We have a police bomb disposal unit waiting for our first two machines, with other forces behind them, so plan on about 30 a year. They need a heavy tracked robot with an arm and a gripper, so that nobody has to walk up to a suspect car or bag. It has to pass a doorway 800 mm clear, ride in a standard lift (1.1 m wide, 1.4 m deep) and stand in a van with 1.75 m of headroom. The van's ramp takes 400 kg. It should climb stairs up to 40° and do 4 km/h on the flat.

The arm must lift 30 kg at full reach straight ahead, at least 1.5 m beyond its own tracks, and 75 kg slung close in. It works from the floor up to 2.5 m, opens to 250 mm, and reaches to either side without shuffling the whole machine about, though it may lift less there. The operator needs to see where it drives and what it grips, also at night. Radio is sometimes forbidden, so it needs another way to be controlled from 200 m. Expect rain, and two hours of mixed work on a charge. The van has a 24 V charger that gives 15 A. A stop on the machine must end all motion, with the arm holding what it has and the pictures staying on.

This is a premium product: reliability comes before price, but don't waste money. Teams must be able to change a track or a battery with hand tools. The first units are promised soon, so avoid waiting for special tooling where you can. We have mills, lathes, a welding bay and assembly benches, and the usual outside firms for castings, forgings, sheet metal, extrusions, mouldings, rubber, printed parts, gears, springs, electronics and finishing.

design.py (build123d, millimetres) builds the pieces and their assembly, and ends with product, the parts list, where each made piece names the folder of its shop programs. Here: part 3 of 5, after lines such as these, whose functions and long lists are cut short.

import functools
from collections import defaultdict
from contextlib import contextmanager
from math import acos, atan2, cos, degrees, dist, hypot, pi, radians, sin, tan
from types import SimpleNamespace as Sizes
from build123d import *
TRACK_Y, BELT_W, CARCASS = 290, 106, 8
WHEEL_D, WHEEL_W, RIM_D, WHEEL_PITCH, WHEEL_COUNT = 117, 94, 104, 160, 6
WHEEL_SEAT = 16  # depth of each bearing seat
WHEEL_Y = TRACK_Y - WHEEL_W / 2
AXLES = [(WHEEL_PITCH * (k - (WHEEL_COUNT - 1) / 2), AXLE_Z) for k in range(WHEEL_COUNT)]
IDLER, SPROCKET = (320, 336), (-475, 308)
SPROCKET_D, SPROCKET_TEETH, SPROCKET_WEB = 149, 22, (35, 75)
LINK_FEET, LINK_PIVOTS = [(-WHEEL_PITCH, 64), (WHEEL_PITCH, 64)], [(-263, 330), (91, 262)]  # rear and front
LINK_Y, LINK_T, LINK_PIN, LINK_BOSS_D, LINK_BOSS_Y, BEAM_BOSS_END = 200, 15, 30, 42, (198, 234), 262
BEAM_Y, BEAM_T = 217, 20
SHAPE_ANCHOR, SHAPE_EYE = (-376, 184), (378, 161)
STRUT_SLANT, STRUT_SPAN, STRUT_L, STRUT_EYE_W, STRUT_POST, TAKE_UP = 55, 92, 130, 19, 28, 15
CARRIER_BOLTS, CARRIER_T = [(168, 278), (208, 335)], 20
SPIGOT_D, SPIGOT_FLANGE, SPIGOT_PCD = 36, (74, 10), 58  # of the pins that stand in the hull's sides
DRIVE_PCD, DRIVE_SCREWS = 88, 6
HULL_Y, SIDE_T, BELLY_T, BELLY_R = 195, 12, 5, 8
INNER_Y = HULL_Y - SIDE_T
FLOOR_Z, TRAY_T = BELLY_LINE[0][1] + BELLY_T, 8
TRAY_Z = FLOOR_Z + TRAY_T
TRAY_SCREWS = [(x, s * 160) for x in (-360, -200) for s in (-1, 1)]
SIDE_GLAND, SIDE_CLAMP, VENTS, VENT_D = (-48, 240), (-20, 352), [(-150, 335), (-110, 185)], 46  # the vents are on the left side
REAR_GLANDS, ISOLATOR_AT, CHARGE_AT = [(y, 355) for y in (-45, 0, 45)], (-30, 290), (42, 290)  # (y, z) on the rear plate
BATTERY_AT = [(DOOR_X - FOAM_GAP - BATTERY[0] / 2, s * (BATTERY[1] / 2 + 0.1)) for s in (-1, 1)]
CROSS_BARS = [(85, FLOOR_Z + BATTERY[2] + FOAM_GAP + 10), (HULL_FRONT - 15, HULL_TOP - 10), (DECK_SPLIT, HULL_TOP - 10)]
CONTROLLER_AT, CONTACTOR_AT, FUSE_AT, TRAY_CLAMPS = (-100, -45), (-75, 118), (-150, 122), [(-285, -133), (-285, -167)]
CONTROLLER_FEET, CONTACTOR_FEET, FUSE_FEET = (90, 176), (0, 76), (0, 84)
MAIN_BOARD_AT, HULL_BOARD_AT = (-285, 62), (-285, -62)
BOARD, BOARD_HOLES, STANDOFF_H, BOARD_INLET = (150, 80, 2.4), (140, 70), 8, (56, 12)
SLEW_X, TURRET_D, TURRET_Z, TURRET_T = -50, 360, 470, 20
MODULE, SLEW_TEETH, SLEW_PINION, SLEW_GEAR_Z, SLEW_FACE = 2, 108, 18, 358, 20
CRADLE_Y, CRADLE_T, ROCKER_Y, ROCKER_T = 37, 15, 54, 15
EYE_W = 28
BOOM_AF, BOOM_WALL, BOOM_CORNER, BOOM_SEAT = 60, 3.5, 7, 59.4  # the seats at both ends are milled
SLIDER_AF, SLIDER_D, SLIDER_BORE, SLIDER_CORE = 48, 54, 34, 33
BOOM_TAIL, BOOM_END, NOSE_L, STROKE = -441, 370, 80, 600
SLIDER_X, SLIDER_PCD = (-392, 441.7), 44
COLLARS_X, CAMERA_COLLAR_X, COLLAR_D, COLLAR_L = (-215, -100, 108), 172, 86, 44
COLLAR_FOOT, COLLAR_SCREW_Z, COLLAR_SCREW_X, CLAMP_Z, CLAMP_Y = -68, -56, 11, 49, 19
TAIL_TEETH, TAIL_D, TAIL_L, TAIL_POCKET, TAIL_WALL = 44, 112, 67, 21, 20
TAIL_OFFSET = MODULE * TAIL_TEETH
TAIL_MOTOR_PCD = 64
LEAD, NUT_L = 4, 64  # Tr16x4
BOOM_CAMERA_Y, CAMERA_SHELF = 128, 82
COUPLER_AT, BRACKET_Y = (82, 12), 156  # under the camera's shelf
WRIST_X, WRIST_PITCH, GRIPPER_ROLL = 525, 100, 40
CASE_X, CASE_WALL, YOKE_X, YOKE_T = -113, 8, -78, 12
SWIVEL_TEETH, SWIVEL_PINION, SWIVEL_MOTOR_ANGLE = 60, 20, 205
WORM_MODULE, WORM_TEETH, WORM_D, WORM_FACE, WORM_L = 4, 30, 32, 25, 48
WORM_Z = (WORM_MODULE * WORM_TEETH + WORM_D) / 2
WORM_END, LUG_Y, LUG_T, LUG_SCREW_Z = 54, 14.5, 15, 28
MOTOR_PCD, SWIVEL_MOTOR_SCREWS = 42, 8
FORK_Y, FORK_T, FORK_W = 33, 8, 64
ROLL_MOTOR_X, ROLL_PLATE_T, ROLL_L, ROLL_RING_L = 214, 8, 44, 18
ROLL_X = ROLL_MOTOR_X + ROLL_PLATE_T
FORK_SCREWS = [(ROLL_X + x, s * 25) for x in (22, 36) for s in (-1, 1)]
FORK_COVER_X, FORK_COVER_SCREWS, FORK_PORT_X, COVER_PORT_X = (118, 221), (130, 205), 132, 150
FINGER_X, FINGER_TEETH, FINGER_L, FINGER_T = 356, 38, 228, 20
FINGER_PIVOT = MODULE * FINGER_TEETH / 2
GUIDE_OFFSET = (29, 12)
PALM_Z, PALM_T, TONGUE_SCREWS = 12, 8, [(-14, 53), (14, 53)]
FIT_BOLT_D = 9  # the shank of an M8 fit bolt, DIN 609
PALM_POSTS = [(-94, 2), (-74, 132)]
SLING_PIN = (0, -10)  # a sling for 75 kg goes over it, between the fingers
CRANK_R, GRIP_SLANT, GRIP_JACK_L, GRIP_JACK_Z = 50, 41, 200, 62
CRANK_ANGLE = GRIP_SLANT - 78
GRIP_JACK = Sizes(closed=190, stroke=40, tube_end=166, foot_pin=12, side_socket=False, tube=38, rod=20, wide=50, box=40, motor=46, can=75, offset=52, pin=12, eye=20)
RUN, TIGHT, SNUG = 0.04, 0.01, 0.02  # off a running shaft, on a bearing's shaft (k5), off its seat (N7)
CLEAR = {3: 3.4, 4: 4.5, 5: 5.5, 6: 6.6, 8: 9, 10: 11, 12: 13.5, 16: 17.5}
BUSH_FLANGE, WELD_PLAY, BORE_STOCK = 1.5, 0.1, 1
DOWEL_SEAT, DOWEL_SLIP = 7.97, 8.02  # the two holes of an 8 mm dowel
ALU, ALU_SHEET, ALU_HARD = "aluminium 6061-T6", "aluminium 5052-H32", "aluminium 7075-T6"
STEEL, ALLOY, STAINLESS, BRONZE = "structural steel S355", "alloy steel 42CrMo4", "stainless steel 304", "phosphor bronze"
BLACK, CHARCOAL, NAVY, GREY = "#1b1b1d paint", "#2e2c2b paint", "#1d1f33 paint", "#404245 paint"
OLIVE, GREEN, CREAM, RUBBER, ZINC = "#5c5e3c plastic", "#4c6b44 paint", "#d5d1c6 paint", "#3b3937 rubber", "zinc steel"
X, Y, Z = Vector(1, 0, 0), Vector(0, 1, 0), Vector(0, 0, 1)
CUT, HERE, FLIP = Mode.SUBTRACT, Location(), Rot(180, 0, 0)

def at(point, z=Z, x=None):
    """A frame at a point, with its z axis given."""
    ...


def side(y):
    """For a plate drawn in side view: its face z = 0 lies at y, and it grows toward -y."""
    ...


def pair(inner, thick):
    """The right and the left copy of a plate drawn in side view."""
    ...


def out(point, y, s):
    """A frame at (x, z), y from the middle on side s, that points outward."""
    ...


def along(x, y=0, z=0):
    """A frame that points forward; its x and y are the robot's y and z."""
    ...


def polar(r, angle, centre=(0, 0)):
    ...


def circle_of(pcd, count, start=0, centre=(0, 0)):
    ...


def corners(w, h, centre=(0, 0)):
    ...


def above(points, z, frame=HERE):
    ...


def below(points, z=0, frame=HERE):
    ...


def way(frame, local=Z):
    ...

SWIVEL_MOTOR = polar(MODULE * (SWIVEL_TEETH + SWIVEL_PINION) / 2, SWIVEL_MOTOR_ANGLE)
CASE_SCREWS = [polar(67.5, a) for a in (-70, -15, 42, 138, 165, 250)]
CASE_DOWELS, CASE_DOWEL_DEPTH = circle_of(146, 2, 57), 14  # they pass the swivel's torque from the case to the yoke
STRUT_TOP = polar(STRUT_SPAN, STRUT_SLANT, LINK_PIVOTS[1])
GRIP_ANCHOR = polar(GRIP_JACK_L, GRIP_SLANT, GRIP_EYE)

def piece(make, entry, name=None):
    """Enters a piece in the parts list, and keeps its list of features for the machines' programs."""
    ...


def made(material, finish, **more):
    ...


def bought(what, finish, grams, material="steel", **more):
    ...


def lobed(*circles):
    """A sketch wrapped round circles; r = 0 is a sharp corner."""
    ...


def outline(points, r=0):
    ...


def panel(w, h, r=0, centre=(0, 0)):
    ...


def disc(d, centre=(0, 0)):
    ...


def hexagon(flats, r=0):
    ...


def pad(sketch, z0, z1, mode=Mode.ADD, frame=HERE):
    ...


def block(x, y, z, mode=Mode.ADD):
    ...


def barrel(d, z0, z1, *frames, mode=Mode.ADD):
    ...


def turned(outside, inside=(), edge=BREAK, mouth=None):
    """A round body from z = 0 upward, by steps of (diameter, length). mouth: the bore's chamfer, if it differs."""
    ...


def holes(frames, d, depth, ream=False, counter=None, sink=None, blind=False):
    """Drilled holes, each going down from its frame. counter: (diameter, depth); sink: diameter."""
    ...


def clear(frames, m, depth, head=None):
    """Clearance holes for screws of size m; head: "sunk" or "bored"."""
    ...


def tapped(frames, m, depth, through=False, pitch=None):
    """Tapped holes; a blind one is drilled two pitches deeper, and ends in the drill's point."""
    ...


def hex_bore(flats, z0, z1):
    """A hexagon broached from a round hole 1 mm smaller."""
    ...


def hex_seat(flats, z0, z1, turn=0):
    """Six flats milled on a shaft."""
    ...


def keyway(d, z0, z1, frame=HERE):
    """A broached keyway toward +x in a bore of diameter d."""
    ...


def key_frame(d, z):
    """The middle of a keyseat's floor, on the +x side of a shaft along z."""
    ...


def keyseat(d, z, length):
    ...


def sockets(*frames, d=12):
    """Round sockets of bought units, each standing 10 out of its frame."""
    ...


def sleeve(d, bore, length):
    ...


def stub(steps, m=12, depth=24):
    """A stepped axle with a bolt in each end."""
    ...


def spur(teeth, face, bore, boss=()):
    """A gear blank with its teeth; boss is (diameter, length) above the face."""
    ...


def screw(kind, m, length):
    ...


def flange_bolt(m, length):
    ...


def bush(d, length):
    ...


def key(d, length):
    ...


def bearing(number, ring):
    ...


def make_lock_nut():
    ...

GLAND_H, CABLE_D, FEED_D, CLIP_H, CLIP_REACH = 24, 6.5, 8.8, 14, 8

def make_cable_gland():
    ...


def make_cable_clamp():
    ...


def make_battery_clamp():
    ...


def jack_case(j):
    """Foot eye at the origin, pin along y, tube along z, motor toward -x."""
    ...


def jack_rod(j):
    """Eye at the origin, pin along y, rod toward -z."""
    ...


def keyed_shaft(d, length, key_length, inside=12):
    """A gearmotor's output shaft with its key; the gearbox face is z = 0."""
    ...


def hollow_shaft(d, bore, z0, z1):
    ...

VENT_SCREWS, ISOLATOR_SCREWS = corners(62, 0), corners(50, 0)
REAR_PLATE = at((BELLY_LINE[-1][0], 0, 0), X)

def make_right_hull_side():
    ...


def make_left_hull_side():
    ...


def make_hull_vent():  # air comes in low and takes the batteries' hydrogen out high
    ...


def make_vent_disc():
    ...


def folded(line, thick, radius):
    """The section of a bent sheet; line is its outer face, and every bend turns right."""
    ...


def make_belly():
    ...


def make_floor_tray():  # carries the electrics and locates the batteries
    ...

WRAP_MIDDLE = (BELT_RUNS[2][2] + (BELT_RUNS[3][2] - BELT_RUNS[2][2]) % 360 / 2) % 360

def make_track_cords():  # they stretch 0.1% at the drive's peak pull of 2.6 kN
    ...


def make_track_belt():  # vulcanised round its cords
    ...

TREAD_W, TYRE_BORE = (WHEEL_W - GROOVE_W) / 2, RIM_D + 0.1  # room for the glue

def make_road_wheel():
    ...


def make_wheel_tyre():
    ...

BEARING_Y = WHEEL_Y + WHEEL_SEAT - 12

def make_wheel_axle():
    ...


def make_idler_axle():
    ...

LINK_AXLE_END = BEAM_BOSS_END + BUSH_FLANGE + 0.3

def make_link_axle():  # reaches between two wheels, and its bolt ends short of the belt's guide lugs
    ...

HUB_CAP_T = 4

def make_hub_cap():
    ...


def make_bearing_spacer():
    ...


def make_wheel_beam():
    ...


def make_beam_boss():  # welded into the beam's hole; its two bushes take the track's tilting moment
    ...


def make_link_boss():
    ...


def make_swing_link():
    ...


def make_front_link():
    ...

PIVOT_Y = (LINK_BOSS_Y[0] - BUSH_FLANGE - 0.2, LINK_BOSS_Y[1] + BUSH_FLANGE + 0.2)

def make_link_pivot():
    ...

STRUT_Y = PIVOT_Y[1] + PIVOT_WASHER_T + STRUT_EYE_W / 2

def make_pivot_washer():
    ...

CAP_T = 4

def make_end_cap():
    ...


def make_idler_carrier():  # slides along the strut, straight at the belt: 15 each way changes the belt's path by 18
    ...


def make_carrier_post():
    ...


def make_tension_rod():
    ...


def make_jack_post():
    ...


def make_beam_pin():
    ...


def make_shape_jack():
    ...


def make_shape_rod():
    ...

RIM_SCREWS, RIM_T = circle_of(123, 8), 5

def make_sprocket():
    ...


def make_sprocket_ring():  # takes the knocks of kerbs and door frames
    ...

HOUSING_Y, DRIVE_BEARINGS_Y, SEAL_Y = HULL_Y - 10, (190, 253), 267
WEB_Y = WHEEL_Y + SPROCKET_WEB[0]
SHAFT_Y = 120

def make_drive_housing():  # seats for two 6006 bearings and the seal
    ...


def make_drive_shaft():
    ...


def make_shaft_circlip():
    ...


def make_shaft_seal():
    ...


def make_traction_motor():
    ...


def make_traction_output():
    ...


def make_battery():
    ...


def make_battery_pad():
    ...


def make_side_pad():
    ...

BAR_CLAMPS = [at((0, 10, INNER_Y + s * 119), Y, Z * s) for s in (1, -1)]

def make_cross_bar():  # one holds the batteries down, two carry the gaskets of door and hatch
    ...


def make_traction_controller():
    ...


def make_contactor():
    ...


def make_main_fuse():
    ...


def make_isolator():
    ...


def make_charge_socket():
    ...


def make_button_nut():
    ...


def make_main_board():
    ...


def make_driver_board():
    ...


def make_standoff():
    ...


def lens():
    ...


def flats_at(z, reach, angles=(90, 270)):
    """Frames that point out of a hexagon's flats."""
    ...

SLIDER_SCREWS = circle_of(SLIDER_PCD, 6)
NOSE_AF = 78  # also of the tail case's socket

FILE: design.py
@made(BRONZE, BLACK)
def make_nose_bush():  # greased; its land takes the boom's bending, and the swivel's torque at 25 MPa
    with BuildPart() as part:
        pad(hexagon(NOSE_AF, 24), 0, NOSE_L)
        pad(hexagon(BOOM_SEAT + 0.1, 4.2), 0, NOSE_L / 2, CUT)
        pad(hexagon(SLIDER_AF + 0.3, 4.2), 0, NOSE_L, CUT)
        tapped(flats_at(NOSE_L / 4, NOSE_AF / 2), 6, (NOSE_AF - BOOM_SEAT) / 2, True)
    return part.part


PISTON_L, NUT_FLANGE = 40, 8


@made(BRONZE, "bronze")
def make_guide_piston():  # its play allows for the extruded bore
    with BuildPart() as part:
        pad(hexagon(BOOM_AF - 2 * BOOM_WALL - 0.7, 5), 0, PISTON_L)
        barrel(SLIDER_BORE, 0, PISTON_L, mode=CUT)
        clear(above(SLIDER_SCREWS[::2], PISTON_L), 4, PISTON_L)
    return part.part


LEAD_UNIT = "lead screw Tr16x4 with machined end, stop collar and flanged bronze nut"
NUT_X = SLIDER_X[0] - PISTON_L - NUT_FLANGE
TAIL_FACE, TAIL_BOSS = 12, 2


@bought(LEAD_UNIT, "bronze", 310, "bronze")
def make_lead_nut():
    with BuildPart() as part:
        pad(hexagon(51, 6), 0, NUT_FLANGE)
        barrel(SLIDER_BORE - 0.1, 0, NUT_L)
        barrel(16.1, 0, NUT_L, mode=CUT)
        clear(below(SLIDER_SCREWS[::2]), 4, NUT_FLANGE, "bored")
    return part.part


@bought(LEAD_UNIT, "steel", 950)
def make_lead_screw():  # its shoulder is z = 0
    end, stop = -TAIL_WALL - TAIL_BOSS - TAIL_FACE + 0.3, NUT_X - BOOM_TAIL + NUT_L + STROKE + 1
    with BuildPart() as part:
        barrel(16, 0, stop)
        barrel(24, stop, stop + 5)
        barrel(12, end, 0)
        keyseat(12, end + 7, 12)
        tapped([Pos(0, 0, end) * FLIP], 5, 13)
    return part.part


TAIL_CENTRES = [(0, 0), (-TAIL_OFFSET, 0)]
TAIL_SCREWS = [polar(TAIL_D / 2 - 4.5, a) for a in (-60, 60)] + [polar(TAIL_D / 2 - 4.5, a, TAIL_CENTRES[1]) for a in (120, 240)] + corners(0, 90, (-TAIL_OFFSET / 2, 0))
TAIL_BODY, TAIL_COVER_T = TAIL_POCKET + TAIL_WALL, 6


def tail_outline():
    return lobed(*((*c, TAIL_D / 2) for c in TAIL_CENTRES))


@made(ALU, BLACK)
def make_tail_case():
    with BuildPart() as part:
        pad(tail_outline(), 0, TAIL_BODY)
        pad(hexagon(NOSE_AF, 24), TAIL_BODY, TAIL_L)
        pad(hexagon(BOOM_SEAT + 0.1, 4.2), TAIL_BODY, TAIL_L, CUT)
        barrel(MODULE * (TAIL_TEETH + 2) + 2, 0, TAIL_POCKET, *above(TAIL_CENTRES, 0), mode=CUT)
        block((-TAIL_OFFSET, 0), (-22, 22), (0, TAIL_POCKET), CUT)
        barrel(28 - SNUG, -8, 0, Pos(0, 0, TAIL_BODY), Pos(0, 0, TAIL_POCKET) * FLIP, mode=CUT)  # bearings 7001
        barrel(40.1, 0, TAIL_BODY, Pos(TAIL_CENTRES[1]), mode=CUT)  # the motor's pilot
        holes([Pos(0, 0, TAIL_POCKET + 8) * FLIP], 23, TAIL_WALL - 16)
        clear(below(circle_of(TAIL_MOTOR_PCD, 4, 45, TAIL_CENTRES[1]), TAIL_POCKET), 6, TAIL_WALL, "bored")
        tapped(below(TAIL_SCREWS), 4, 12)
        tapped(flats_at(TAIL_BODY + 14, NOSE_AF / 2), 6, (NOSE_AF - BOOM_SEAT) / 2, True)
    return part.part


@made("steel C45", "steel")
def make_thrust_spacer():  # as long as the case's web, so that the gear's screw clamps the inner rings and not the balls
    return sleeve(16.5, 12.1, TAIL_WALL - 16)


@made(ALU, BLACK)
def make_tail_cover():
    with BuildPart() as part:
        pad(tail_outline(), 0, TAIL_COVER_T)
        clear(below(TAIL_SCREWS), 4, TAIL_COVER_T, "sunk")
    return part.part


@made("steel C45", "steel")
def make_tail_gear():
    with BuildPart() as part:
        spur(TAIL_TEETH, TAIL_FACE, 12, (20, TAIL_BOSS))
        keyway(12, 0, TAIL_FACE + TAIL_BOSS)
    return part.part


@bought("large washer M5, 5.3 x 25 x 1.5", ZINC, 5)
def make_gear_washer():
    with BuildPart() as part:
        barrel(25, 0, 1.5)
        barrel(5.3, 0, 1.5, mode=CUT)
    return part.part


TAIL_UNIT = "planetary gear motor 88 mm, 24 V 150 W, 5:1, 600 rpm, 2.4 N m, with multi-turn sensor and wrap-spring no-back brake that holds 3 N m at the shaft, 240 long in all"
TAIL_MOTOR_L, TAIL_BAND, TAIL_STRAPS = 240, (20, 28), (60, 150, 240, 330)
TAIL_SOCKET = Pos(0, 0, 3 - TAIL_MOTOR_L) * FLIP


@bought(TAIL_UNIT, "#252628 paint", 3600, "steel and aluminium")
def make_tail_motor():
    with BuildPart() as part:
        barrel(86, -TAIL_MOTOR_L, 0)
        barrel(88, -TAIL_MOTOR_L, 22 - TAIL_MOTOR_L)
        chamfer(part.edges().sort_by(Axis.Z)[0], 3)
        barrel(40, 0, 4)
        barrel(16.1, -12, 4, mode=CUT)
        barrel(66, -TAIL_MOTOR_L, 3 - TAIL_MOTOR_L, mode=CUT)
        tapped(above(circle_of(TAIL_MOTOR_PCD, 4, 45), 0), 6, 14)
        sockets(TAIL_SOCKET)
    return part.part


@bought(TAIL_UNIT, "stainless steel", 45, "stainless steel")
def make_tail_motor_band():
    with BuildPart() as part:
        barrel(89, -TAIL_BAND[1], -TAIL_BAND[0])
        for z in (-TAIL_BAND[1] - 8, -TAIL_BAND[1] - 50):  # the straps that tie the gearhead on, and their screws
            barrel(8, -2, 4, *flats_at(z, 43, TAIL_STRAPS))
        for frame in flats_at(-TAIL_BAND[1] - 27, 43, TAIL_STRAPS):
            pad(panel(56, 4), -1, 1, frame=frame)
        barrel(86, -TAIL_MOTOR_L, 0, mode=CUT)
    return part.part


@bought(TAIL_UNIT, "steel", 70)
def make_tail_output():
    end = TAIL_WALL + TAIL_BOSS + TAIL_FACE - 0.3
    with BuildPart() as part:
        add(keyed_shaft(12, end, 12))
        barrel(16, -12, TAIL_WALL)
        tapped([Pos(0, 0, end)], 5, 13)
    return part.part


BOOM_CAMERA_SCREWS = corners(24, 0)
LEAD_CLAMP = at((BRACKET_Y - 4, -14, 20), -X, -Y)  # carries the hanging lead


@made(ALU_SHEET, BLACK)
def make_camera_bracket():  # a channel, open below, on the side of the upturned collar's foot
    with BuildPart() as part:
        pad(folded([(CRADLE_Y, 40), (CRADLE_Y, CAMERA_SHELF), (BRACKET_Y, CAMERA_SHELF), (BRACKET_Y, 12)], 4, 5), -COLLAR_L / 2, COLLAR_L / 2, frame=side(0))
        clear([along(CRADLE_Y + 4, y, -COLLAR_SCREW_Z) for y in (-COLLAR_SCREW_X, COLLAR_SCREW_X)], 8, 4)
        clear(above(corners(0, 24, (BOOM_CAMERA_Y, 0)), CAMERA_SHELF), 5, 4)
        tapped(above([COUPLER_AT], CAMERA_SHELF) + [LEAD_CLAMP], 3, 4, True)
    return part.part


BOOM_CAMERA_UNIT = "sealed aiming camera 24 V 5 W with inner tilt drive on a supply pin of its own, M12 socket"
BOOM_CAMERA_SOCKET, BOOM_LENS = at((-24, 0, 30), -X), along(84, 0, 32)


@bought(BOOM_CAMERA_UNIT, "#2b2c31 paint", 650, "aluminium")
def make_boom_camera():
    drum = side(-28) * Pos(16, 32)
    with BuildPart() as part:
        pad(panel(56, 62, 6, (0, 31)), -24, 84, frame=along(0))
        barrel(60, 0, 36, drum)
        barrel(46, 33, 36, drum, mode=CUT)
        barrel(16, 33, 39, drum)
        barrel(40, -2, 0, BOOM_LENS, mode=CUT)
        tapped(below(BOOM_CAMERA_SCREWS), 5, 11)
        sockets(BOOM_CAMERA_SOCKET)
    return part.part


@bought(BOOM_CAMERA_UNIT, "#15151c plastic", 6, "glass")
def make_boom_camera_glass():
    return lens()


# ---------------------------------------------------------------- wrist
SLEEVE_FLANGE, SLEEVE_L = 5, 96
SWIVEL_FACE, THRUST_D, THRUST_FLANGE = 20, 62, (84, 1.6)
SWIVEL_GEAR_X = SLIDER_X[1] - WRIST_X - SWIVEL_FACE
WORM_AT = (0, WORM_Z)
LUG_SCREWS = corners(2 * LUG_Y + LUG_T, 2 * LUG_SCREW_Z)
WORM_CASE, WORM_SEAT, SHIM_T = (64, 50), 6, 0.5  # the rear bearing lies 6 deep in the yoke, and pilots the housing
WORM_SCREWS, WORM_CAP_SCREWS = corners(48, 32, WORM_AT), corners(50, 30, WORM_AT)
GREASE_PLUG = Pos(-30, 0, WORM_Z + WORM_CASE[1] / 2)
CASE_MOTOR_SCREWS = circle_of(MOTOR_PCD, 4, 45, WORM_AT) + circle_of(MOTOR_PCD, SWIVEL_MOTOR_SCREWS, 45, SWIVEL_MOTOR)
SPINDLE_FLANGE, WORM_CAP_T = (92, 7), 5


@made(BRONZE, "bronze")
def make_thrust_ring():  # holds the wrist on against a pull, and shuts the case round the hexagon
    long = CASE_WALL + THRUST_FLANGE[1]
    with BuildPart() as part:
        turned([(THRUST_D - 0.2, CASE_WALL), THRUST_FLANGE], [(SLIDER_AF - 1, long)], edge=0.3)
        hex_bore(SLIDER_AF + 0.05, 0, long)
    return part.part


@made(BRONZE, "bronze")
def make_swivel_sleeve():
    with BuildPart() as part:
        turned([(SLIDER_BORE - 0.1, SLEEVE_L), (62, SLEEVE_FLANGE)], [(28, SLEEVE_L + SLEEVE_FLANGE)])
        clear(above(SLIDER_SCREWS, SLEEVE_L + SLEEVE_FLANGE), 4, SLEEVE_FLANGE, "sunk")
    return part.part


@made(ALLOY, "steel")
def make_swivel_spindle():
    with BuildPart() as part:
        turned([(28 - RUN, 100), SPINDLE_FLANGE])
        clear(below(LUG_SCREWS, 100), 8, SPINDLE_FLANGE[1], "sunk")
    return part.part


@made("steel C45", "steel")
def make_swivel_gear():  # sits on the inner tube's hexagon
    with BuildPart() as part:
        spur(SWIVEL_TEETH, SWIVEL_FACE, SLIDER_AF - 1)
        hex_bore(SLIDER_AF + 0.05, 0, SWIVEL_FACE)
    return part.part


@made(ALLOY, "steel")
def make_swivel_pinion():
    with BuildPart() as part:
        spur(SWIVEL_PINION, SWIVEL_FACE, 20)
        keyway(20, 0, SWIVEL_FACE)
    return part.part


def wrist_outline():
    return lobed((0, 0, 73), (*WORM_AT, 40), (*SWIVEL_MOTOR, 37))


@made(ALU, CHARCOAL)
def make_swivel_case():
    deep = YOKE_X - CASE_X
    with BuildPart() as part:
        pad(wrist_outline(), 0, deep)
        barrel(MODULE * (SWIVEL_TEETH + 2) + 3, CASE_WALL, deep, mode=CUT)
        barrel(56, CASE_WALL, deep, Pos(WORM_AT), Pos(SWIVEL_MOTOR), mode=CUT)
        barrel(THRUST_D, 0, CASE_WALL, mode=CUT)
        barrel(28.1, 0, CASE_WALL, Pos(WORM_AT), Pos(SWIVEL_MOTOR), mode=CUT)  # the motors' pilots
        clear(above(CASE_MOTOR_SCREWS, CASE_WALL), 5, CASE_WALL, "sunk")
        tapped(above(CASE_SCREWS, deep), 4, 11)
        holes(above(CASE_DOWELS, deep), DOWEL_SEAT, CASE_DOWEL_DEPTH + 4, ream=True, blind=True)
    return part.part

@made(ALU, CHARCOAL)
def make_yoke_plate():
    with BuildPart() as part:
        pad(wrist_outline(), 0, YOKE_T)
        barrel(SPINDLE_FLANGE[0] + 0.1, 0, SPINDLE_FLANGE[1], mode=CUT)
        barrel(42 - SNUG, YOKE_T - WORM_SEAT, YOKE_T, Pos(WORM_AT), mode=CUT)  # bearing 7302
        holes(above([WORM_AT], YOKE_T - WORM_SEAT), 34, YOKE_T - WORM_SEAT)
        clear(above(LUG_SCREWS, YOKE_T), 8, YOKE_T - SPINDLE_FLANGE[1])
        clear(above(CASE_SCREWS, YOKE_T), 4, YOKE_T, "sunk")
        holes(below(CASE_DOWELS), DOWEL_SLIP, YOKE_T, ream=True)
        clear(below(WORM_SCREWS), 8, YOKE_T, "sunk")
    return part.part


@made(ALU_HARD, CHARCOAL)
def make_wrist_lug():
    root, half = YOKE_X + YOKE_T, LUG_SCREW_Z + 12
    with BuildPart() as part:
        pad(lobed((root, -half, 0), (0, 0, 28), (root, half, 0)), 0, LUG_T)
        holes([Pos(0, 0, LUG_T)], 28, LUG_T, ream=True)
        tapped([at((root, s * LUG_SCREW_Z, LUG_T / 2), -X) for s in (-1, 1)], 8, 16)
    return part.part


@made(ALU, "#8b8a84 paint")
def make_worm_housing():  # one bore seats both bearings 7302 and is packed with EP grease; only the wheel's slot is open
    root, low = YOKE_X + YOKE_T, WORM_Z - WORM_CASE[1] / 2
    with BuildPart() as part:
        pad(panel(*WORM_CASE, centre=WORM_AT), root, WORM_END, frame=along(0))
        pad(panel(84, WORM_FACE + 5, 4.5), low, WORM_Z - 8, CUT)
        holes([along(WORM_END, *WORM_AT)], 42, WORM_END - root, ream=True)
        tapped(below(WORM_SCREWS, 0, along(root)), 8, 20)
        tapped(above(WORM_CAP_SCREWS, 0, along(WORM_END)), 5, 13)
        tapped([GREASE_PLUG], 6, 5, True)
    return part.part


@made(STEEL, CHARCOAL)
def make_worm_cap():
    with BuildPart() as part:
        pad(panel(WORM_CASE[0], WORM_CASE[1] - 4, 3, WORM_AT), 0, WORM_CAP_T)
        clear(above(WORM_CAP_SCREWS, WORM_CAP_T), 5, WORM_CAP_T, "sunk")
    return part.part


@bought("shim ring 30 x 42 x 0.5, DIN 988", "steel", 3)
def make_worm_shim():  # chosen to take the end play out of the worm's bearings
    with BuildPart() as part:
        barrel(42 - 0.1, 0, SHIM_T)
        barrel(30, 0, SHIM_T, mode=CUT)
    return part.part


WORM_LEAD, WORM_PLAY = pi * WORM_MODULE, 0.25
WORM_ROOT, WORM_TIP = WORM_D - 2.5 * WORM_MODULE, WORM_D + 2 * WORM_MODULE
WORM_BEARINGS = (YOKE_X + YOKE_T - WORM_SEAT, WORM_END - SHIM_T - 13)
WORM_KEY = (14, 15, 25)  # shaft, place and length


def worm_gap(d):
    """Width of the worm's groove at a diameter."""
    return WORM_LEAD / 2 + WORM_PLAY + (d - WORM_D) * tan(radians(20))


# Worm and wheel are a gear maker's matched pair, of the size that a 250 N m worm gearbox has.
@bought("worm shaft, module 4, single start, right hand, 32 pitch diameter, 16MnCr5 case-hardened and ground", "steel", 520)
def make_worm():
    rear, front = (x - CASE_X for x in WORM_BEARINGS)
    middle = -CASE_X
    with BuildPart() as part:
        turned([(14 - RUN, rear - 1), (15 + TIGHT, 14), (21, middle - WORM_L / 2 - rear - 13), (WORM_TIP, WORM_L), (21, front - middle - WORM_L / 2), (15 + TIGHT, 12.5)], edge=0.3)
        section = outline([(d / 2, s * worm_gap(d) / 2) for d, s in ((WORM_ROOT, -1), (WORM_TIP + 1, -1), (WORM_TIP + 1, 1), (WORM_ROOT, 1))])
        turn = Solid.sweep((Plane.XZ * section).face(), Edge.make_helix(WORM_LEAD, WORM_LEAD, WORM_D / 2), is_frenet=True)
        for k in range(-3, 3):
            add(Pos(0, 0, middle + k * WORM_LEAD) * turn, mode=CUT)
        keyseat(*WORM_KEY)
    return part.part


WHEEL_HUB, WHEEL_HEX, WHEEL_RIM = LUG_Y - BUSH_FLANGE - 0.2, 27, 130


def wheel_gap(z):
    """A tooth gap on +x, z from the wheel's middle plane: the flanks that the worm's thread generates there."""
    pitch_r, slope, lead = WORM_MODULE * WORM_TEETH / 2, tan(radians(20)), WORM_LEAD / (2 * pi)

    def flank(depth, s):
        r = hypot(depth, z)
        across = s * (WORM_LEAD / 4 + WORM_PLAY / 2 - (r - WORM_D / 2) * slope) + lead * atan2(z, depth)
        lean = s * slope * depth / r + lead * z / r ** 2
        contact = (depth - WORM_D / 2) / lean
        return polar(hypot(WORM_Z - depth, contact), degrees(atan2(contact, WORM_Z - depth) + (across - contact) / pitch_r))

    tip, root = ((r ** 2 - z ** 2) ** 0.5 for r in (WORM_TIP / 2, WORM_TIP / 2 + 1))
    rim = WORM_Z - WHEEL_RIM / 2 - 0.2
    left, right = ([flank(depth, s) for depth in (tip, (tip + rim) / 2, rim)] for s in (-1, 1))
    with BuildSketch(Plane.XY.offset(WHEEL_HUB + z), mode=Mode.PRIVATE) as sketch:
        with BuildLine():
            ThreePointArc(*left)
            Polyline(left[2], (WORM_Z, left[2][1]), (WORM_Z, right[2][1]), right[2])
            ThreePointArc(*right[::-1])
            Polyline(right[0], (WORM_Z - root, right[0][1]), (WORM_Z - root, left[0][1]), left[0])
        make_face()
    return sketch.sketch.face()


@bought("throated worm wheel, module 4, 30 teeth, right hand, spun-cast bronze CuSn12Ni, hexagon bore 27", "bronze", 2400, "bronze")
def make_worm_wheel():
    boss = WHEEL_HUB - WORM_FACE / 2
    gap = Solid.make_loft([wheel_gap(k * WHEEL_HUB / 2).outer_wire() for k in range(-2, 3)])
    with BuildPart() as part:
        barrel(WHEEL_RIM, boss, boss + WORM_FACE)
        revolve(Plane.XZ * disc(WORM_D - 2 * WORM_MODULE, (WORM_Z, WHEEL_HUB)), Axis.Z, mode=CUT)  # the throat
        with PolarLocations(0, WORM_TEETH):
            add(gap, mode=CUT)
        barrel(44, 0, 2 * WHEEL_HUB)
        hex_bore(WHEEL_HEX, 0, 2 * WHEEL_HUB)
    return part.part


SHAFT_FLATS, PITCH_SHAFT_L = 19, 2 * (FORK_Y + FORK_T) - 1


@made(ALLOY, "steel")
def make_pitch_shaft():
    journal = PITCH_SHAFT_L / 2 - WHEEL_HUB
    with BuildPart() as part:
        turned([(25 - RUN, journal), (30.5, 2 * WHEEL_HUB), (25 - RUN, journal)])
        hex_seat(WHEEL_HEX, journal, PITCH_SHAFT_L - journal)
        for z in (0, PITCH_SHAFT_L - FORK_T + 0.5):
            for y in (SHAFT_FLATS / 2, -SHAFT_FLATS / 2 - 5):
                block((-13, 13), (y, y + 5), (z, z + FORK_T - 0.5), CUT)
        tapped([FLIP, Pos(0, 0, PITCH_SHAFT_L)], 12, 19)
    return part.part


SWIVEL_MOTOR_L, PITCH_MOTOR_L, PITCH_BRAKE_L, ROLL_MOTOR_L = 165, 106, 26, 96
BAND_ANGLE, BAND_EYE = 195, at((44, 0, 0), Y)
SWIVEL_SOCKETS = [at((*polar(36, angle), z - SWIVEL_MOTOR_L), (*polar(1, angle), 0), Z) for angle, z in ((BAND_ANGLE, 30), (150, 16))]  # bus in, bus out
PITCH_SOCKETS = [Pos(0, 0, -PITCH_MOTOR_L - PITCH_BRAKE_L) * FLIP, at((*polar(31, 40), -16), (*polar(1, 40), 0), Z)]
ROLL_SOCKETS = [along(22, 0, FORK_PORT_X - ROLL_MOTOR_X), at((0, 22, COVER_PORT_X - ROLL_MOTOR_X), Y)]


def wrist_motor(d, length, shaft, screws=4):
    """A round gearmotor: its face is z = 0, and it runs down from there."""
    barrel(d, -length, 0)
    barrel(28, 0, 3)
    barrel(shaft + 0.1, -12, 3, mode=CUT)
    tapped(above(circle_of(MOTOR_PCD, screws, 45), 0), 5, 10)


SWIVEL_UNIT = "flat brushless motor 24 V 100 W on a three-stage 72 mm planetary gearhead, 308:1, 84 N m, with brake, encoder and CAN driver"
PITCH_UNIT = "flat brushless motor 24 V 150 W on a two-stage 62 mm planetary gearhead, 46:1, 55 rpm, 20 N m, hollow shaft 14, with spring brake, encoder and CAN driver"
ROLL_UNIT = "flat brushless motor 24 V 50 W on a size 17 strain wave gear, 62 mm, 120:1, 30 N m, with brake, encoder and CAN driver"


@bought(SWIVEL_UNIT, BLACK, 3000, "steel and aluminium")
def make_swivel_motor():
    with BuildPart() as part:
        wrist_motor(72, SWIVEL_MOTOR_L, 20, SWIVEL_MOTOR_SCREWS)
        chamfer(part.edges().sort_by(Axis.Z)[0], 3)
        sockets(*SWIVEL_SOCKETS)
    return part.part


@bought("band clip for a body of 72, with a hinged eye for one cable of 6.5", "black plastic", 14, "PA6")
def make_motor_clip():  # carries the hanging lead
    with BuildPart() as part:
        barrel(77, -6, 6)
        block((36, 51), (-6, 6), (-6, 6))
        barrel(72, -6, 6, mode=CUT)
        barrel(CABLE_D, -6, 6, BAND_EYE, mode=CUT)
    return part.part


@bought(SWIVEL_UNIT, "steel", 105)
def make_swivel_output():
    end = CASE_WALL + 1 + SWIVEL_FACE - 0.3
    with BuildPart() as part:
        add(keyed_shaft(20, end, 18))
        barrel(24, 3.2, CASE_WALL + 1)
        tapped([Pos(0, 0, end)], 5, 13)
    return part.part


@bought(PITCH_UNIT, "#cfc9b8 paint", 1200, "steel and aluminium")
def make_pitch_motor():
    with BuildPart() as part:
        wrist_motor(62, PITCH_MOTOR_L, 22)
        fillet(part.edges().sort_by(Axis.Z)[0], 5)
        sockets(PITCH_SOCKETS[1])
    return part.part


@bought(PITCH_UNIT, BLACK, 280, "steel and aluminium")
def make_pitch_brake():
    with BuildPart() as part:
        barrel(50, -PITCH_MOTOR_L - PITCH_BRAKE_L, -PITCH_MOTOR_L)
        chamfer(part.edges().sort_by(Axis.Z)[0], 2)
        sockets(PITCH_SOCKETS[0])
    return part.part


@bought(PITCH_UNIT, "steel", 80)
def make_pitch_output():
    return hollow_shaft(22, WORM_KEY[0], -12, 31)


def wrist_fork(port):
    end, half = ROLL_X + ROLL_L, FORK_W / 2
    with BuildPart() as part:
        with BuildSketch():
            add(lobed((0, 0, half), (end - 3, 3 - half, 3), (end - 3, half - 3, 3)))
            add(disc(25.2) & panel(30, SHAFT_FLATS + 0.1), mode=CUT)
            if port:
                add(disc(24, (FORK_PORT_X, 0)), mode=CUT)
        extrude(amount=FORK_T)
        clear(above(FORK_SCREWS, FORK_T), 6, FORK_T)
        tapped([at((x, s * half, FORK_T / 2), Y * s) for x in FORK_COVER_SCREWS for s in (-1, 1)], 4, 9)
    return part.part


@made(ALLOY, "#24252c paint")
def make_right_wrist_fork():
    return wrist_fork(False)


@made(ALLOY, "#24252c paint")
def make_left_wrist_fork():  # the roll motor's plug passes through it
    return wrist_fork(True)


COVER_T = 2
COVER_SCREWS = [(x, s * (FORK_Y + FORK_T / 2)) for x in FORK_COVER_SCREWS for s in (-1, 1)]


def fork_cover(ports):
    with BuildPart() as part:
        pad(panel(FORK_COVER_X[1] - FORK_COVER_X[0], 2 * (FORK_Y + FORK_T) + 2, 3, (sum(FORK_COVER_X) / 2, 0)), 0, COVER_T)
        clear(above(COVER_SCREWS, COVER_T), 4, COVER_T)
        for x in ports:
            barrel(22, 0, COVER_T, Pos(x, 0), mode=CUT)
    return part.part


@made(ALU_SHEET, CHARCOAL)
def make_front_fork_cover():
    return fork_cover([COVER_PORT_X])


@made(ALU_SHEET, CHARCOAL)
def make_rear_fork_cover():
    return fork_cover(())


@bought(ROLL_UNIT, BLACK, 950, "steel and aluminium")
def make_roll_motor():
    with BuildPart() as part:
        wrist_motor(62, ROLL_MOTOR_L, 12)
        barrel(24.1, -12, -4, mode=CUT)
        sockets(*ROLL_SOCKETS)
    return part.part


@bought(ROLL_UNIT, "steel", 45)
def make_roll_output():
    with BuildPart() as part:
        add(keyed_shaft(12, 38, 26))
        barrel(24, -12, -4)  # the strain wave gear's output flange
    return part.part


ROLL_PLATE_SCREWS = corners(54, 52)


@made(ALU, CHARCOAL)
def make_roll_plate():
    with BuildPart() as part:
        pad(panel(2 * FORK_Y - 1, FORK_W - 1, 3), 0, ROLL_PLATE_T)
        barrel(28.3, 0, ROLL_PLATE_T, mode=CUT)
        clear(above(circle_of(MOTOR_PCD, 4, 45), ROLL_PLATE_T), 5, ROLL_PLATE_T, "sunk")
        clear(above(ROLL_PLATE_SCREWS, ROLL_PLATE_T), 4, ROLL_PLATE_T)
    return part.part


ROLL_BEARINGS = (5, ROLL_L - 12)


@made(ALU, CHARCOAL)
def make_roll_housing():
    with BuildPart() as part:
        pad(panel(2 * FORK_Y, FORK_W, 2), 0, ROLL_L)
        barrel(41, 0, ROLL_L, mode=CUT)
        barrel(47 - SNUG, 0, ROLL_BEARINGS[0] + 12, mode=CUT)  # bearings 6005
        barrel(47 - SNUG, ROLL_BEARINGS[1], ROLL_L, mode=CUT)
        tapped(below(ROLL_PLATE_SCREWS), 4, 10)
        tapped(above(corners(0, 56), ROLL_L), 3, 8)
        tapped([at((s * FORK_Y, z, x - ROLL_X), X * s) for x, z in FORK_SCREWS for s in (-1, 1)], 6, 10)
    return part.part


TONGUE_X, TONGUE_L = FINGER_X - TONGUE_SCREWS[0][1], 25


@made(ALLOY, "blackened steel")
def make_roll_spindle():  # its z runs from the housing's upper face plus one
    groove, journal = ROLL_BEARINGS[0] - 2.3, ROLL_L - ROLL_BEARINGS[0]
    neck, end = ROLL_L + ROLL_RING_L, TONGUE_X + 11 - ROLL_X - 1
    with BuildPart() as part:
        turned([(25 + TIGHT, groove), (23.9, 1.3), (25 + TIGHT, journal), (30, ROLL_RING_L + 1), (54, end - neck)], [(12, end)], edge=0.3)  # DIN 471 groove
        for y in (PALM_Z, -PALM_Z - 20):
            block((-30, 30), (y, y + 20), (end - TONGUE_L, end), CUT)
        keyway(12, 0, end)
        holes([at((x, PALM_Z, end - 11), Y) for x, _ in TONGUE_SCREWS], FIT_BOLT_D, 2 * PALM_Z, ream=True)
    return part.part


@bought("external circlip DIN 471, 25 x 1.2", "blackened steel", 2, "spring steel", flexible=True)
def make_spindle_circlip():
    with BuildPart() as part:
        barrel(30.5, 0, 1.2)
        barrel(23.9, 0, 1.2, mode=CUT)
        block((0, 20), (-2, 2), (0, 1.2), CUT)
    return part.part


ROLL_RING_UNIT = "through-bore slip ring, bore 30, 2 ways of 10 A and 2 signal ways, with leads"


@bought(ROLL_RING_UNIT, "black plastic", 60, "PA6")
def make_roll_ring_stator():
    with BuildPart() as part:
        barrel(63, 0, 3)
        barrel(49, 0, ROLL_RING_L - 8)
        barrel(38.1, 0, ROLL_RING_L, mode=CUT)
        clear(above(corners(0, 56), 3), 3, 3)
    return part.part


@bought(ROLL_RING_UNIT, "black plastic", 30, "PA6")
def make_roll_ring_rotor():
    with BuildPart() as part:
        barrel(38, 1, ROLL_RING_L)
        barrel(48, ROLL_RING_L - 7.9, ROLL_RING_L + 1)
        barrel(30, 0, ROLL_RING_L + 1, mode=CUT)
    return part.part


# ---------------------------------------------------------------- gripper
FINGER_PIVOTS = [(s * FINGER_PIVOT, 0) for s in (-1, 1)]
GUIDE_PIVOTS = [(s * (FINGER_PIVOT + GUIDE_OFFSET[0]), GUIDE_OFFSET[1]) for s in (-1, 1)]
PALM_OUT = PALM_Z + PALM_T
FINGER_HEX, END_HEX = 22, 18


@made(ALU_HARD, "#3a3634 paint")
def make_palm_plate():
    top = TONGUE_SCREWS[0][1] + 13
    with BuildPart() as part:
        pad(lobed((*PALM_POSTS[0], 13), (*FINGER_PIVOTS[0], 22), (*FINGER_PIVOTS[1], 22), (100, 14, 14), (*GRIP_ANCHOR, 17), (84, top + 30, -30),
                  (-52, top + 10, -10), (*PALM_POSTS[1], 11)), 0, PALM_T)
        holes(above(FINGER_PIVOTS, PALM_T), 23, PALM_T, ream=True)
        holes(above(GUIDE_PIVOTS + [SLING_PIN], PALM_T), DOWEL_SEAT, PALM_T, ream=True)
        holes(above([GRIP_ANCHOR], PALM_T), 18, PALM_T, ream=True)
        holes(above(TONGUE_SCREWS, PALM_T), FIT_BOLT_D, PALM_T, ream=True)
        clear(above(PALM_POSTS, PALM_T), 8, PALM_T)
    return part.part


@made(ALU, CHARCOAL)
def make_palm_spacer():
    return sleeve(16, CLEAR[8], 2 * PALM_Z)


@made(ALU, CHARCOAL)
def make_post_spacer():
    return sleeve(28, 18.2, 2 * PALM_Z)


@bought("hex fit bolt M8 x 55, shank 9 k6, class 8.8, DIN 609", "blackened steel", 31,
        threads=[{"male": True, "d": 8, "pitch": 1.25, "from": [0, 0, -38.5], "to": [0, 0, -55]}])
def make_fit_bolt():  # two take the load's moment from the palm to the spindle's tongue
    with BuildPart() as part:
        barrel(8, -55, 0)
        barrel(FIT_BOLT_D, -38.5, 0)
        pad(hexagon(13), 0, 5.3)
    return part.part


@bought("ISO7040 M8", "yellow zinc steel", 5)
def make_palm_nut():
    with BuildPart() as part:
        pad(hexagon(13), 0, 6.8)
        barrel(12, 0, 9.2)
        barrel(8, 0, 9.2, mode=CUT)
    return part.part


@made(ALU_HARD, "aluminium")
def make_finger():  # lies along +x
    with BuildPart() as part:
        pad(lobed((0, 0, 18), (36, -40, -30), (FINGER_L, 0, 10), (36, 40, -30)), 0, FINGER_T)
        holes([Pos(0, 0, FINGER_T)], FINGER_HEX - 1, FINGER_T, ream=True)
        holes([Pos(FINGER_L, 0, FINGER_T)], 8.05, FINGER_T, ream=True)
        hex_bore(FINGER_HEX, 0, FINGER_T)
    return part.part


@made(ALU_HARD, "aluminium")
def make_finger_link():
    with BuildPart() as part:
        pad(lobed((0, 0, 8), (FINGER_L, 0, 8)), 0, FINGER_T)
        holes(above([(0, 0), (FINGER_L, 0)], FINGER_T), 8.05, FINGER_T, ream=True)
    return part.part


JAW_W, JAW_FACE, JAW_TIP, JAW_SLOT, PAD_T = 32, -8, -52, -14, 4


@made(ALU_HARD, CHARCOAL)
def make_jaw():  # the finger's pin is the origin, and the pad faces -x
    with BuildPart() as part:
        pad(lobed((JAW_FACE, JAW_TIP, 0), (18, JAW_TIP + 4, 4), (*GUIDE_OFFSET, 9), (JAW_FACE + 4, 8, 4)), -JAW_W / 2, JAW_W / 2)
        block((-20, 50), (JAW_SLOT, 30), (-FINGER_T / 2 - 0.5, FINGER_T / 2 + 0.5), CUT)
        holes(above([(0, 0), GUIDE_OFFSET], JAW_W / 2), DOWEL_SEAT, JAW_W, ream=True)
    return part.part


@made("rubber NBR", "black rubber")
def make_jaw_pad():
    with BuildPart() as part:
        pad(panel(JAW_SLOT - JAW_TIP, JAW_W, 2), 0, PAD_T)
    return part.part


@functools.cache
def dowel(d, length):
    def make():
        with BuildPart() as part:
            turned([(d, length)])
        return part.part

    return piece(make, dict(bought=f"ISO2338 {d}x{length}"), f"Dowel {d}x{length}")


FINGER_FACE, CRANK_Z, CRANK_T = 16, 30, 20
FINGER_GEAR_Z = -PALM_OUT - 1 - FINGER_FACE


def finger_shaft(top, crank):
    length, collar = top - FINGER_GEAR_Z, -FINGER_GEAR_Z - FINGER_T / 2
    with BuildPart() as part:
        turned([(20 - RUN, collar), (25, FINGER_T), (20 - RUN, length - collar - FINGER_T)])
        tapped([FLIP, Pos(0, 0, length)], 8, 13)
        hex_seat(END_HEX, 0, FINGER_FACE + 0.8, 90 * crank)  # a tooth of one gear meets a gap of the other
        hex_seat(FINGER_HEX, collar, collar + FINGER_T)
        if crank:
            hex_seat(END_HEX, length - CRANK_T, length)
    return part.part


@made(ALLOY, "steel")
def make_crank_shaft():
    return finger_shaft(CRANK_Z + CRANK_T, True)


@made(ALLOY, "steel")
def make_finger_shaft():
    return finger_shaft(PALM_OUT + 0.3, False)


@made(STAINLESS, "stainless steel")
def make_shaft_cap():
    with BuildPart() as part:
        barrel(28, 0, 2)
        clear([Pos(0, 0, 2)], 8, 2)
    return part.part


@made(ALLOY, "steel")
def make_finger_gear():
    with BuildPart() as part:
        spur(FINGER_TEETH, FINGER_FACE, END_HEX - 1, (32, 0.8))
        hex_bore(END_HEX, 0, FINGER_FACE + 0.8)
    return part.part


@made(ALU, BLACK)
def make_crank_spacer():
    return sleeve(28, 20.2, CRANK_Z - PALM_OUT - 0.3)


@made(ALLOY, CHARCOAL)
def make_grip_crank():  # the finger lies along +x
    tip = polar(CRANK_R, CRANK_ANGLE + 90)
    with BuildPart() as part:
        pad(lobed((0, 0, 19), (*tip, 12)), 0, CRANK_T)
        holes([Pos(0, 0, CRANK_T)], END_HEX - 1, CRANK_T, ream=True)
        holes(above([tip], CRANK_T), 12, CRANK_T, ream=True)
        hex_bore(END_HEX, 0, CRANK_T)
    return part.part


GRIP_EYE_Z = GRIP_JACK_Z - GRIP_JACK.eye / 2 - 0.2
GRIP_JOURNAL = (12 - RUN, GRIP_JACK.eye + 0.4)


@made(ALLOY, "steel")
def make_crank_pin():
    return stub([(12 - RUN, CRANK_T - 0.5), (18, GRIP_EYE_Z - CRANK_Z - CRANK_T), GRIP_JOURNAL], 6, 12)


@made(ALLOY, "blackened steel")
def make_grip_post():
    with BuildPart() as part:
        steps = [(18 - RUN, 2 * PALM_OUT - 0.5), (24, GRIP_EYE_Z - PALM_OUT), GRIP_JOURNAL]
        turned(steps)
        tapped([FLIP], 8, 15)
        tapped([Pos(0, 0, sum(step[1] for step in steps))], 6, 12)
    return part.part


GRIP_UNIT = "electric linear actuator 24 V 60 W, 5200 N, 3 mm/s, stroke 40, self-locking, with current limit and CAN driver"


@bought(GRIP_UNIT, "#2c2b2f paint", 1500, "aluminium and steel")
def make_grip_jack():
    return jack_case(GRIP_JACK)


@bought(GRIP_UNIT, "blackened steel", 220, "stainless steel")
def make_grip_rod():
    return jack_rod(GRIP_JACK)


# ---------------------------------------------------------------- where each copy goes, in the order of assembly
PLACES, BODIES, ORDER, PRESSED, WELDED, GLANDS = defaultdict(list), defaultdict(list), [], [], [], {}
BENCH = [ORDER]


def enter(make, body, place):
    PLACES[make.piece].append(place)
    BODIES[body].append(latest(make))
    return latest(make)


def latest(make):
    return f"{make.piece}-{len(PLACES[make.piece])}"


def copies(make):
    return [place * make() for place in PLACES[make.piece]]


def fit(make, body, places, source=Z, travel=40):
    """Puts copies in; each comes from source, a direction in its own frame."""
    steps = defaultdict(list)
    for place in places if isinstance(places, list) else [places]:
        steps[tuple(way(place, source))].append(enter(make, body, place))
    BENCH[-1].extend({"put": names, "from": list(direction), "travel": travel} for direction, names in steps.items())


def fit_unit(place, *parts, source=Z, travel=40):
    """Puts the parts of one bought unit in together: (piece, body) or (piece, body, place in the unit)."""
    names = [enter(make, body, place * (own[0] if own else HERE)) for make, body, *own in parts]
    BENCH[-1].append({"put": names, "from": way(place, source), "travel": travel})


def press(make, host, body, places, source=Z):
    """Presses bushes or dowels into the latest copy of host."""
    for place in places if isinstance(places, list) else [places]:
        fit(make, body, place, source, 28)
        PRESSED.append([latest(make), latest(host), "press"])


def weld(make, host, body, place, source=Z, travel=40):
    """Welds a copy to the latest copy of host."""
    fit(make, body, place, source, travel)
    WELDED.append([latest(make), latest(host), "weld"])


def fit_glands(body, names, places, make=make_cable_gland):
    """A gland for each of the cables named."""
    for name, place in zip(names, places):
        fit(make, body, place, travel=10)
        GLANDS[name] = latest(make)


def fasten(kind, m, length, body, places):
    fit(flange_bolt(m, length) if kind == "Bolt" else screw(kind, m, length), body, places, travel=length + 2)


def fit_bearing(number, seat, place, shaft, housing, source=Z, travel=30):
    fit_unit(place, (bearing(number, "inner"), shaft), (bearing(number, "outer"), housing), source=source, travel=travel)
    PRESSED.append([latest(bearing(number, "outer")), latest(seat), "press"])


def fit_cap(body, place, length=20):
    fit(make_end_cap, body, place, travel=10)
    fasten("Bolt", 12, length, body, place * Pos(0, 0, CAP_T))


def fit_pin(make, body, point, half, s=1):
    """A headed pin from side s, bolted on the other."""
    fit(make, body, out(point, half + 5, s) * FLIP, -Z, 2 * half + 10)
    fit_cap(body, out(point, half, -s))


def fit_clamps(make, body, places):
    fit(make, body, places, travel=10)
    fasten("Button", 3, 25, body, [place * Pos(0, 0, CLIP_H + 6) for place in places])


def jack_frame(foot, eye, y=0):
    dx, dz = eye[0] - foot[0], eye[1] - foot[1]
    return at((foot[0], y, foot[1]), (dx, 0, dz), (dz, 0, -dx))


@contextmanager
def aside(name, source=None, travel=None, **how):
    """What is fitted inside is built on the bench, and then put in as one."""
    BENCH.append([])
    yield
    steps = BENCH.pop()
    BENCH[-1] += [{"group": name, "steps": steps}, {"put": ["@" + name]} | (how or {"from": list(source), "travel": travel})]


def fit_board(make, body, place):
    posts = corners(*BOARD_HOLES)
    fit(make_standoff, body, above(posts, 0, place), travel=8)
    fit(make, body, place * Pos(0, 0, STANDOFF_H))
    fit(screw("Cap", 3, 6), body, above(posts, STANDOFF_H + BOARD[2], place))


def fit_wheel(name, carrier, point, s):
    place = out(point, WHEEL_Y, s)
    with aside(name, Y * s, 100):
        fit(make_road_wheel, name, place)
        fit(make_wheel_tyre, name, place, -Z)
        fit(make_wheel_tyre, name, place * Pos(0, 0, WHEEL_W - TREAD_W))
        fit_bearing("6004", make_road_wheel, out(point, BEARING_Y, s), carrier, name, -Z)
        fit(make_bearing_spacer, carrier, place * Pos(0, 0, WHEEL_SEAT), travel=90)
        fit_bearing("6004", make_road_wheel, place * Pos(0, 0, WHEEL_W - WHEEL_SEAT), carrier, name)
    fit(make_hub_cap, carrier, out(point, 2 * TRACK_Y - BEARING_Y, s), travel=10)
    fasten("Bolt", 12, 25, carrier, out(point, 2 * TRACK_Y - BEARING_Y + HUB_CAP_T, s))


SIDES = {"right": -1, "left": 1}
CONTROLLER, CONTACTOR, FUSE = (Pos(*p, TRAY_Z) for p in (CONTROLLER_AT, CONTACTOR_AT, FUSE_AT))
BATTERIES = above(BATTERY_AT, FLOOR_Z)


def build_hull():
    fit(make_belly, "hull", HERE)
    fit(make_right_hull_side, "hull", side(-INNER_Y))
    fit(make_left_hull_side, "hull", side(HULL_Y), -Z)
    for s in (-1, 1):
        for make, point in zip((make_link_pivot, make_link_pivot, make_jack_post), LINK_PIVOTS + [SHAPE_ANCHOR]):
            fit(make, "hull", out(point, INNER_Y - SPIGOT_FLANGE[1], s), -Z, 130)
            fasten("Sunk", 8, 20, "hull", above(circle_of(SPIGOT_PCD, 4, 45), 0, out(point, HULL_Y, s)))
    for vent in VENTS:
        fit_unit(out(vent, HULL_Y, 1) * Rot(0, 0, 180), (make_hull_vent, "hull"), (make_vent_disc, "hull"))
        fasten("Button", 5, 12, "hull", above(VENT_SCREWS, 3, out(vent, HULL_Y, 1)))
    with aside("tray", X, 620):
        fit(make_floor_tray, "hull", Pos(0, 0, FLOOR_Z))
        for make, place, feet in ((make_traction_controller, CONTROLLER, CONTROLLER_FEET), (make_contactor, CONTACTOR, CONTACTOR_FEET), (make_main_fuse, FUSE, FUSE_FEET)):
            fit(make, "hull", place)
            fasten("Cap", 5, 12, "hull", above(corners(*feet), 5, place))
        fit_board(make_main_board, "hull", Pos(*MAIN_BOARD_AT, TRAY_Z))
        fit_board(make_driver_board, "hull", Pos(*HULL_BOARD_AT, TRAY_Z))
        fit_clamps(make_battery_clamp, "hull", [place * Rot(0, 0, 90) for place in above(TRAY_CLAMPS, TRAY_Z)])
    fasten("Button", 6, 12, "hull", below(TRAY_SCREWS, FLOOR_Z - BELLY_T))
    fit_glands("hull", [f"Shape jack {hand}" for hand in SIDES], [out(SIDE_GLAND, HULL_Y, s) for s in (-1, 1)])
    fit_glands("hull", ("Radio", "Level wind", "Stop loop"), below(REAR_GLANDS, 0, REAR_PLATE))


def build_track(hand, s):
    sprocket, screws = f"{hand} sprocket", circle_of(DRIVE_PCD, DRIVE_SCREWS)

    def station(y):
        return out(SPROCKET, y, s) * Rot(0, 0, -s * WRAP_MIDDLE)

    with aside(f"{hand} drive", Y * s, 90):
        fit(make_drive_housing, "hull", out(SPROCKET, HOUSING_Y, s))
        fit_bearing("6006", make_drive_housing, station(DRIVE_BEARINGS_Y[0]), sprocket, "hull", -Z)
        fit_bearing("6006", make_drive_housing, station(DRIVE_BEARINGS_Y[1]), sprocket, "hull")
        fit(make_shaft_seal, "hull", station(SEAL_Y))
        fit(make_drive_shaft, sprocket, station(SHAFT_Y), travel=160)
        fit(make_shaft_circlip, sprocket, station(DRIVE_BEARINGS_Y[0] - 1.5), -Z, 80)
        fit(key(25, 45), sprocket, station(SHAFT_Y) * key_frame(25, 30), travel=8)
        fit(key(30, 36), sprocket, station(WEB_Y) * key_frame(30, 20), travel=8)
    fit_unit(out(SPROCKET, INNER_Y, s), (make_traction_motor, "hull"), (make_traction_output, sprocket, Rot(0, 0, -s * WRAP_MIDDLE)), source=-Z, travel=70)
    fasten("Cap", 8, 35, "hull", above(screws, 10, out(SPROCKET, HULL_Y, s)))
    build_running_gear(hand, s)
    fit(make_sprocket, sprocket, station(WHEEL_Y), travel=80)
    fit_cap(sprocket, station(WHEEL_Y + SPROCKET_WEB[1]))
    fit(make_sprocket_ring, sprocket, station(WHEEL_Y + WHEEL_W), travel=10)
    fasten("Button", 4, 12, sprocket, above(RIM_SCREWS, RIM_T, station(WHEEL_Y + WHEEL_W)))
    with aside(f"{hand} belt", in_place="wound"):  # endless, and worked on with the idler's carrier unbolted
        for make in (make_track_cords, make_track_belt):
            fit(make, "hull", side(s * TRACK_Y), travel=110)

def build_running_gear(hand, s):
    beam, links, k = f"{hand} beam", [f"{hand} rear link", f"{hand} front link"], (s + 1) // 2
    with aside(beam, Y * s, 60):
        fit(make_wheel_beam, beam, pair(BEAM_Y, BEAM_T)[k])
        for make, point in zip((make_beam_boss, make_beam_boss, make_beam_pin), LINK_FEET + [SHAPE_EYE]):
            weld(make, make_wheel_beam, beam, out(point, BEAM_Y, s))
        for n, foot in enumerate(LINK_FEET, 2 * k + 1):
            for place in (out(foot, BEAM_Y, s) * FLIP, out(foot, BEAM_BOSS_END, s)):
                fit(bush(LINK_PIN, 16.5), beam, place, travel=22)
                PRESSED.append([latest(bush(LINK_PIN, 16.5)), f"Beam boss-{n}", "press"])
        fit(make_wheel_axle, beam, [out(point, BEAM_Y + 0.5, s) for point in AXLES])
        fasten("Bolt", 12, 20, beam, [out(point, BEAM_Y, s) * FLIP for point in AXLES])
        for link, make, foot, pivot in zip(links, (make_swing_link, make_front_link), LINK_FEET, LINK_PIVOTS):
            with aside(link, Y * -s, 100):
                fit(make, link, pair(LINK_Y, LINK_T)[k])
                weld(make_link_axle, make, link, out(foot, LINK_Y, s))
                weld(make_link_boss, make, link, out(pivot, LINK_BOSS_Y[0], s))
                press(bush(LINK_PIN, 16.5), make_link_boss, link, [out(pivot, LINK_BOSS_Y[0], s) * FLIP, out(pivot, LINK_BOSS_Y[1], s)])
            fasten("Bolt", 16, 25, link, out(foot, LINK_AXLE_END, s))
    fasten("Bolt", 16, 25, "hull", out(LINK_PIVOTS[0], PIVOT_Y[1], s))
    fit(make_pivot_washer, "hull", out(LINK_PIVOTS[1], PIVOT_Y[1], s), travel=10)
    strut = jack_frame(LINK_PIVOTS[1], STRUT_TOP, s * STRUT_Y)
    with aside(f"{hand} tensioner", Y * s, 60):
        fit(make_idler_carrier, "hull", pair(HULL_Y, CARRIER_T)[k])
        weld(make_idler_axle, make_idler_carrier, "hull", out(IDLER, HULL_Y, s))
        weld(make_carrier_post, make_idler_carrier, "hull", out(STRUT_TOP, HULL_Y + CARRIER_T, s) * Rot(0, 0, -s * STRUT_SLANT))
        with aside(f"{hand} strut", way(strut, -Z), 70):
            fit(make_tension_rod, "hull", strut)
            fit(make_lock_nut, "hull", strut * Pos(0, 0, STRUT_SPAN - STRUT_POST / 2 - 8), travel=70)
        fit(make_lock_nut, "hull", strut * Pos(0, 0, STRUT_SPAN + STRUT_POST / 2))
    fasten("Bolt", 16, 50, "hull", out(LINK_PIVOTS[1], STRUT_Y + STRUT_EYE_W / 2, s))
    fasten("Bolt", 12, 35, "hull", [out(bolt, HULL_Y + CARRIER_T, s) for bolt in CARRIER_BOLTS])
    for n, point in enumerate(AXLES, 1):
        fit_wheel(f"{hand} wheel {n}", beam, point, s)
    fit_wheel(f"{hand} idler", "hull", IDLER, s)
    fit_unit(jack_frame(SHAPE_ANCHOR, SHAPE_EYE, s * TRACK_Y), (make_shape_jack, f"{hand} shape jack"),
             (make_shape_rod, f"{hand} shape rod", Pos(0, 0, dist(SHAPE_ANCHOR, SHAPE_EYE))), source=Y * s, travel=100)
    for body, point in (("hull", SHAPE_ANCHOR), (beam, SHAPE_EYE)):
        fasten("Bolt", 12, 20, body, out(point, TRACK_Y + EYE_W / 2 + 0.2, s))


def fit_cross_bar(bar, source, travel=70, hold_down=False):
    place = side(INNER_Y) * Pos(bar)
    if hold_down:
        with aside("hold-down", way(place, source), travel):
            fit(make_cross_bar, "hull", place)
            fit(make_battery_pad, "hull", [Pos(bar[0], y, bar[1] - 10) * Rot(180, 0, 90) for _, y in BATTERY_AT], travel=10)
            fit_clamps(make_battery_clamp, "hull", [place * frame for frame in BAR_CLAMPS])
    else:
        fit(make_cross_bar, "hull", place, source, travel)
    fasten("Button", 8, 25, "hull", [out(bar, HULL_Y, s) for s in (-1, 1)])


def build_supply():
    fit_cross_bar(CROSS_BARS[1], Y)
    fit(make_side_pad, "hull", [out((BATTERY_AT[0][0], FLOOR_Z + 70), INNER_Y, s) * FLIP for s in (-1, 1)], travel=10)
    for place in BATTERIES:
        fit(make_battery, "hull", place, X, 280)
    fit_cross_bar(CROSS_BARS[0], Y, hold_down=True)
    fit_clamps(make_cable_clamp, "hull", [at((SIDE_CLAMP[0], s * INNER_Y, SIDE_CLAMP[1]), Y * -s, Z) for s in (-1, 1)])


def build_rear_plate():
    fit(make_isolator, "hull", below([ISOLATOR_AT], BELLY_T, REAR_PLATE), -Z, 50)
    fasten("Cap", 6, 16, "hull", below(ISOLATOR_SCREWS, 0, REAR_PLATE * Pos(ISOLATOR_AT)))
    fit(make_charge_socket, "hull", below([CHARGE_AT], 0, REAR_PLATE))
    fit(make_button_nut, "hull", above([CHARGE_AT], BELLY_T, REAR_PLATE))


SLEW = Pos(SLEW_X, 0, 0)
TURRET = Pos(SLEW_X, 0, TURRET_Z - TURRET_T)
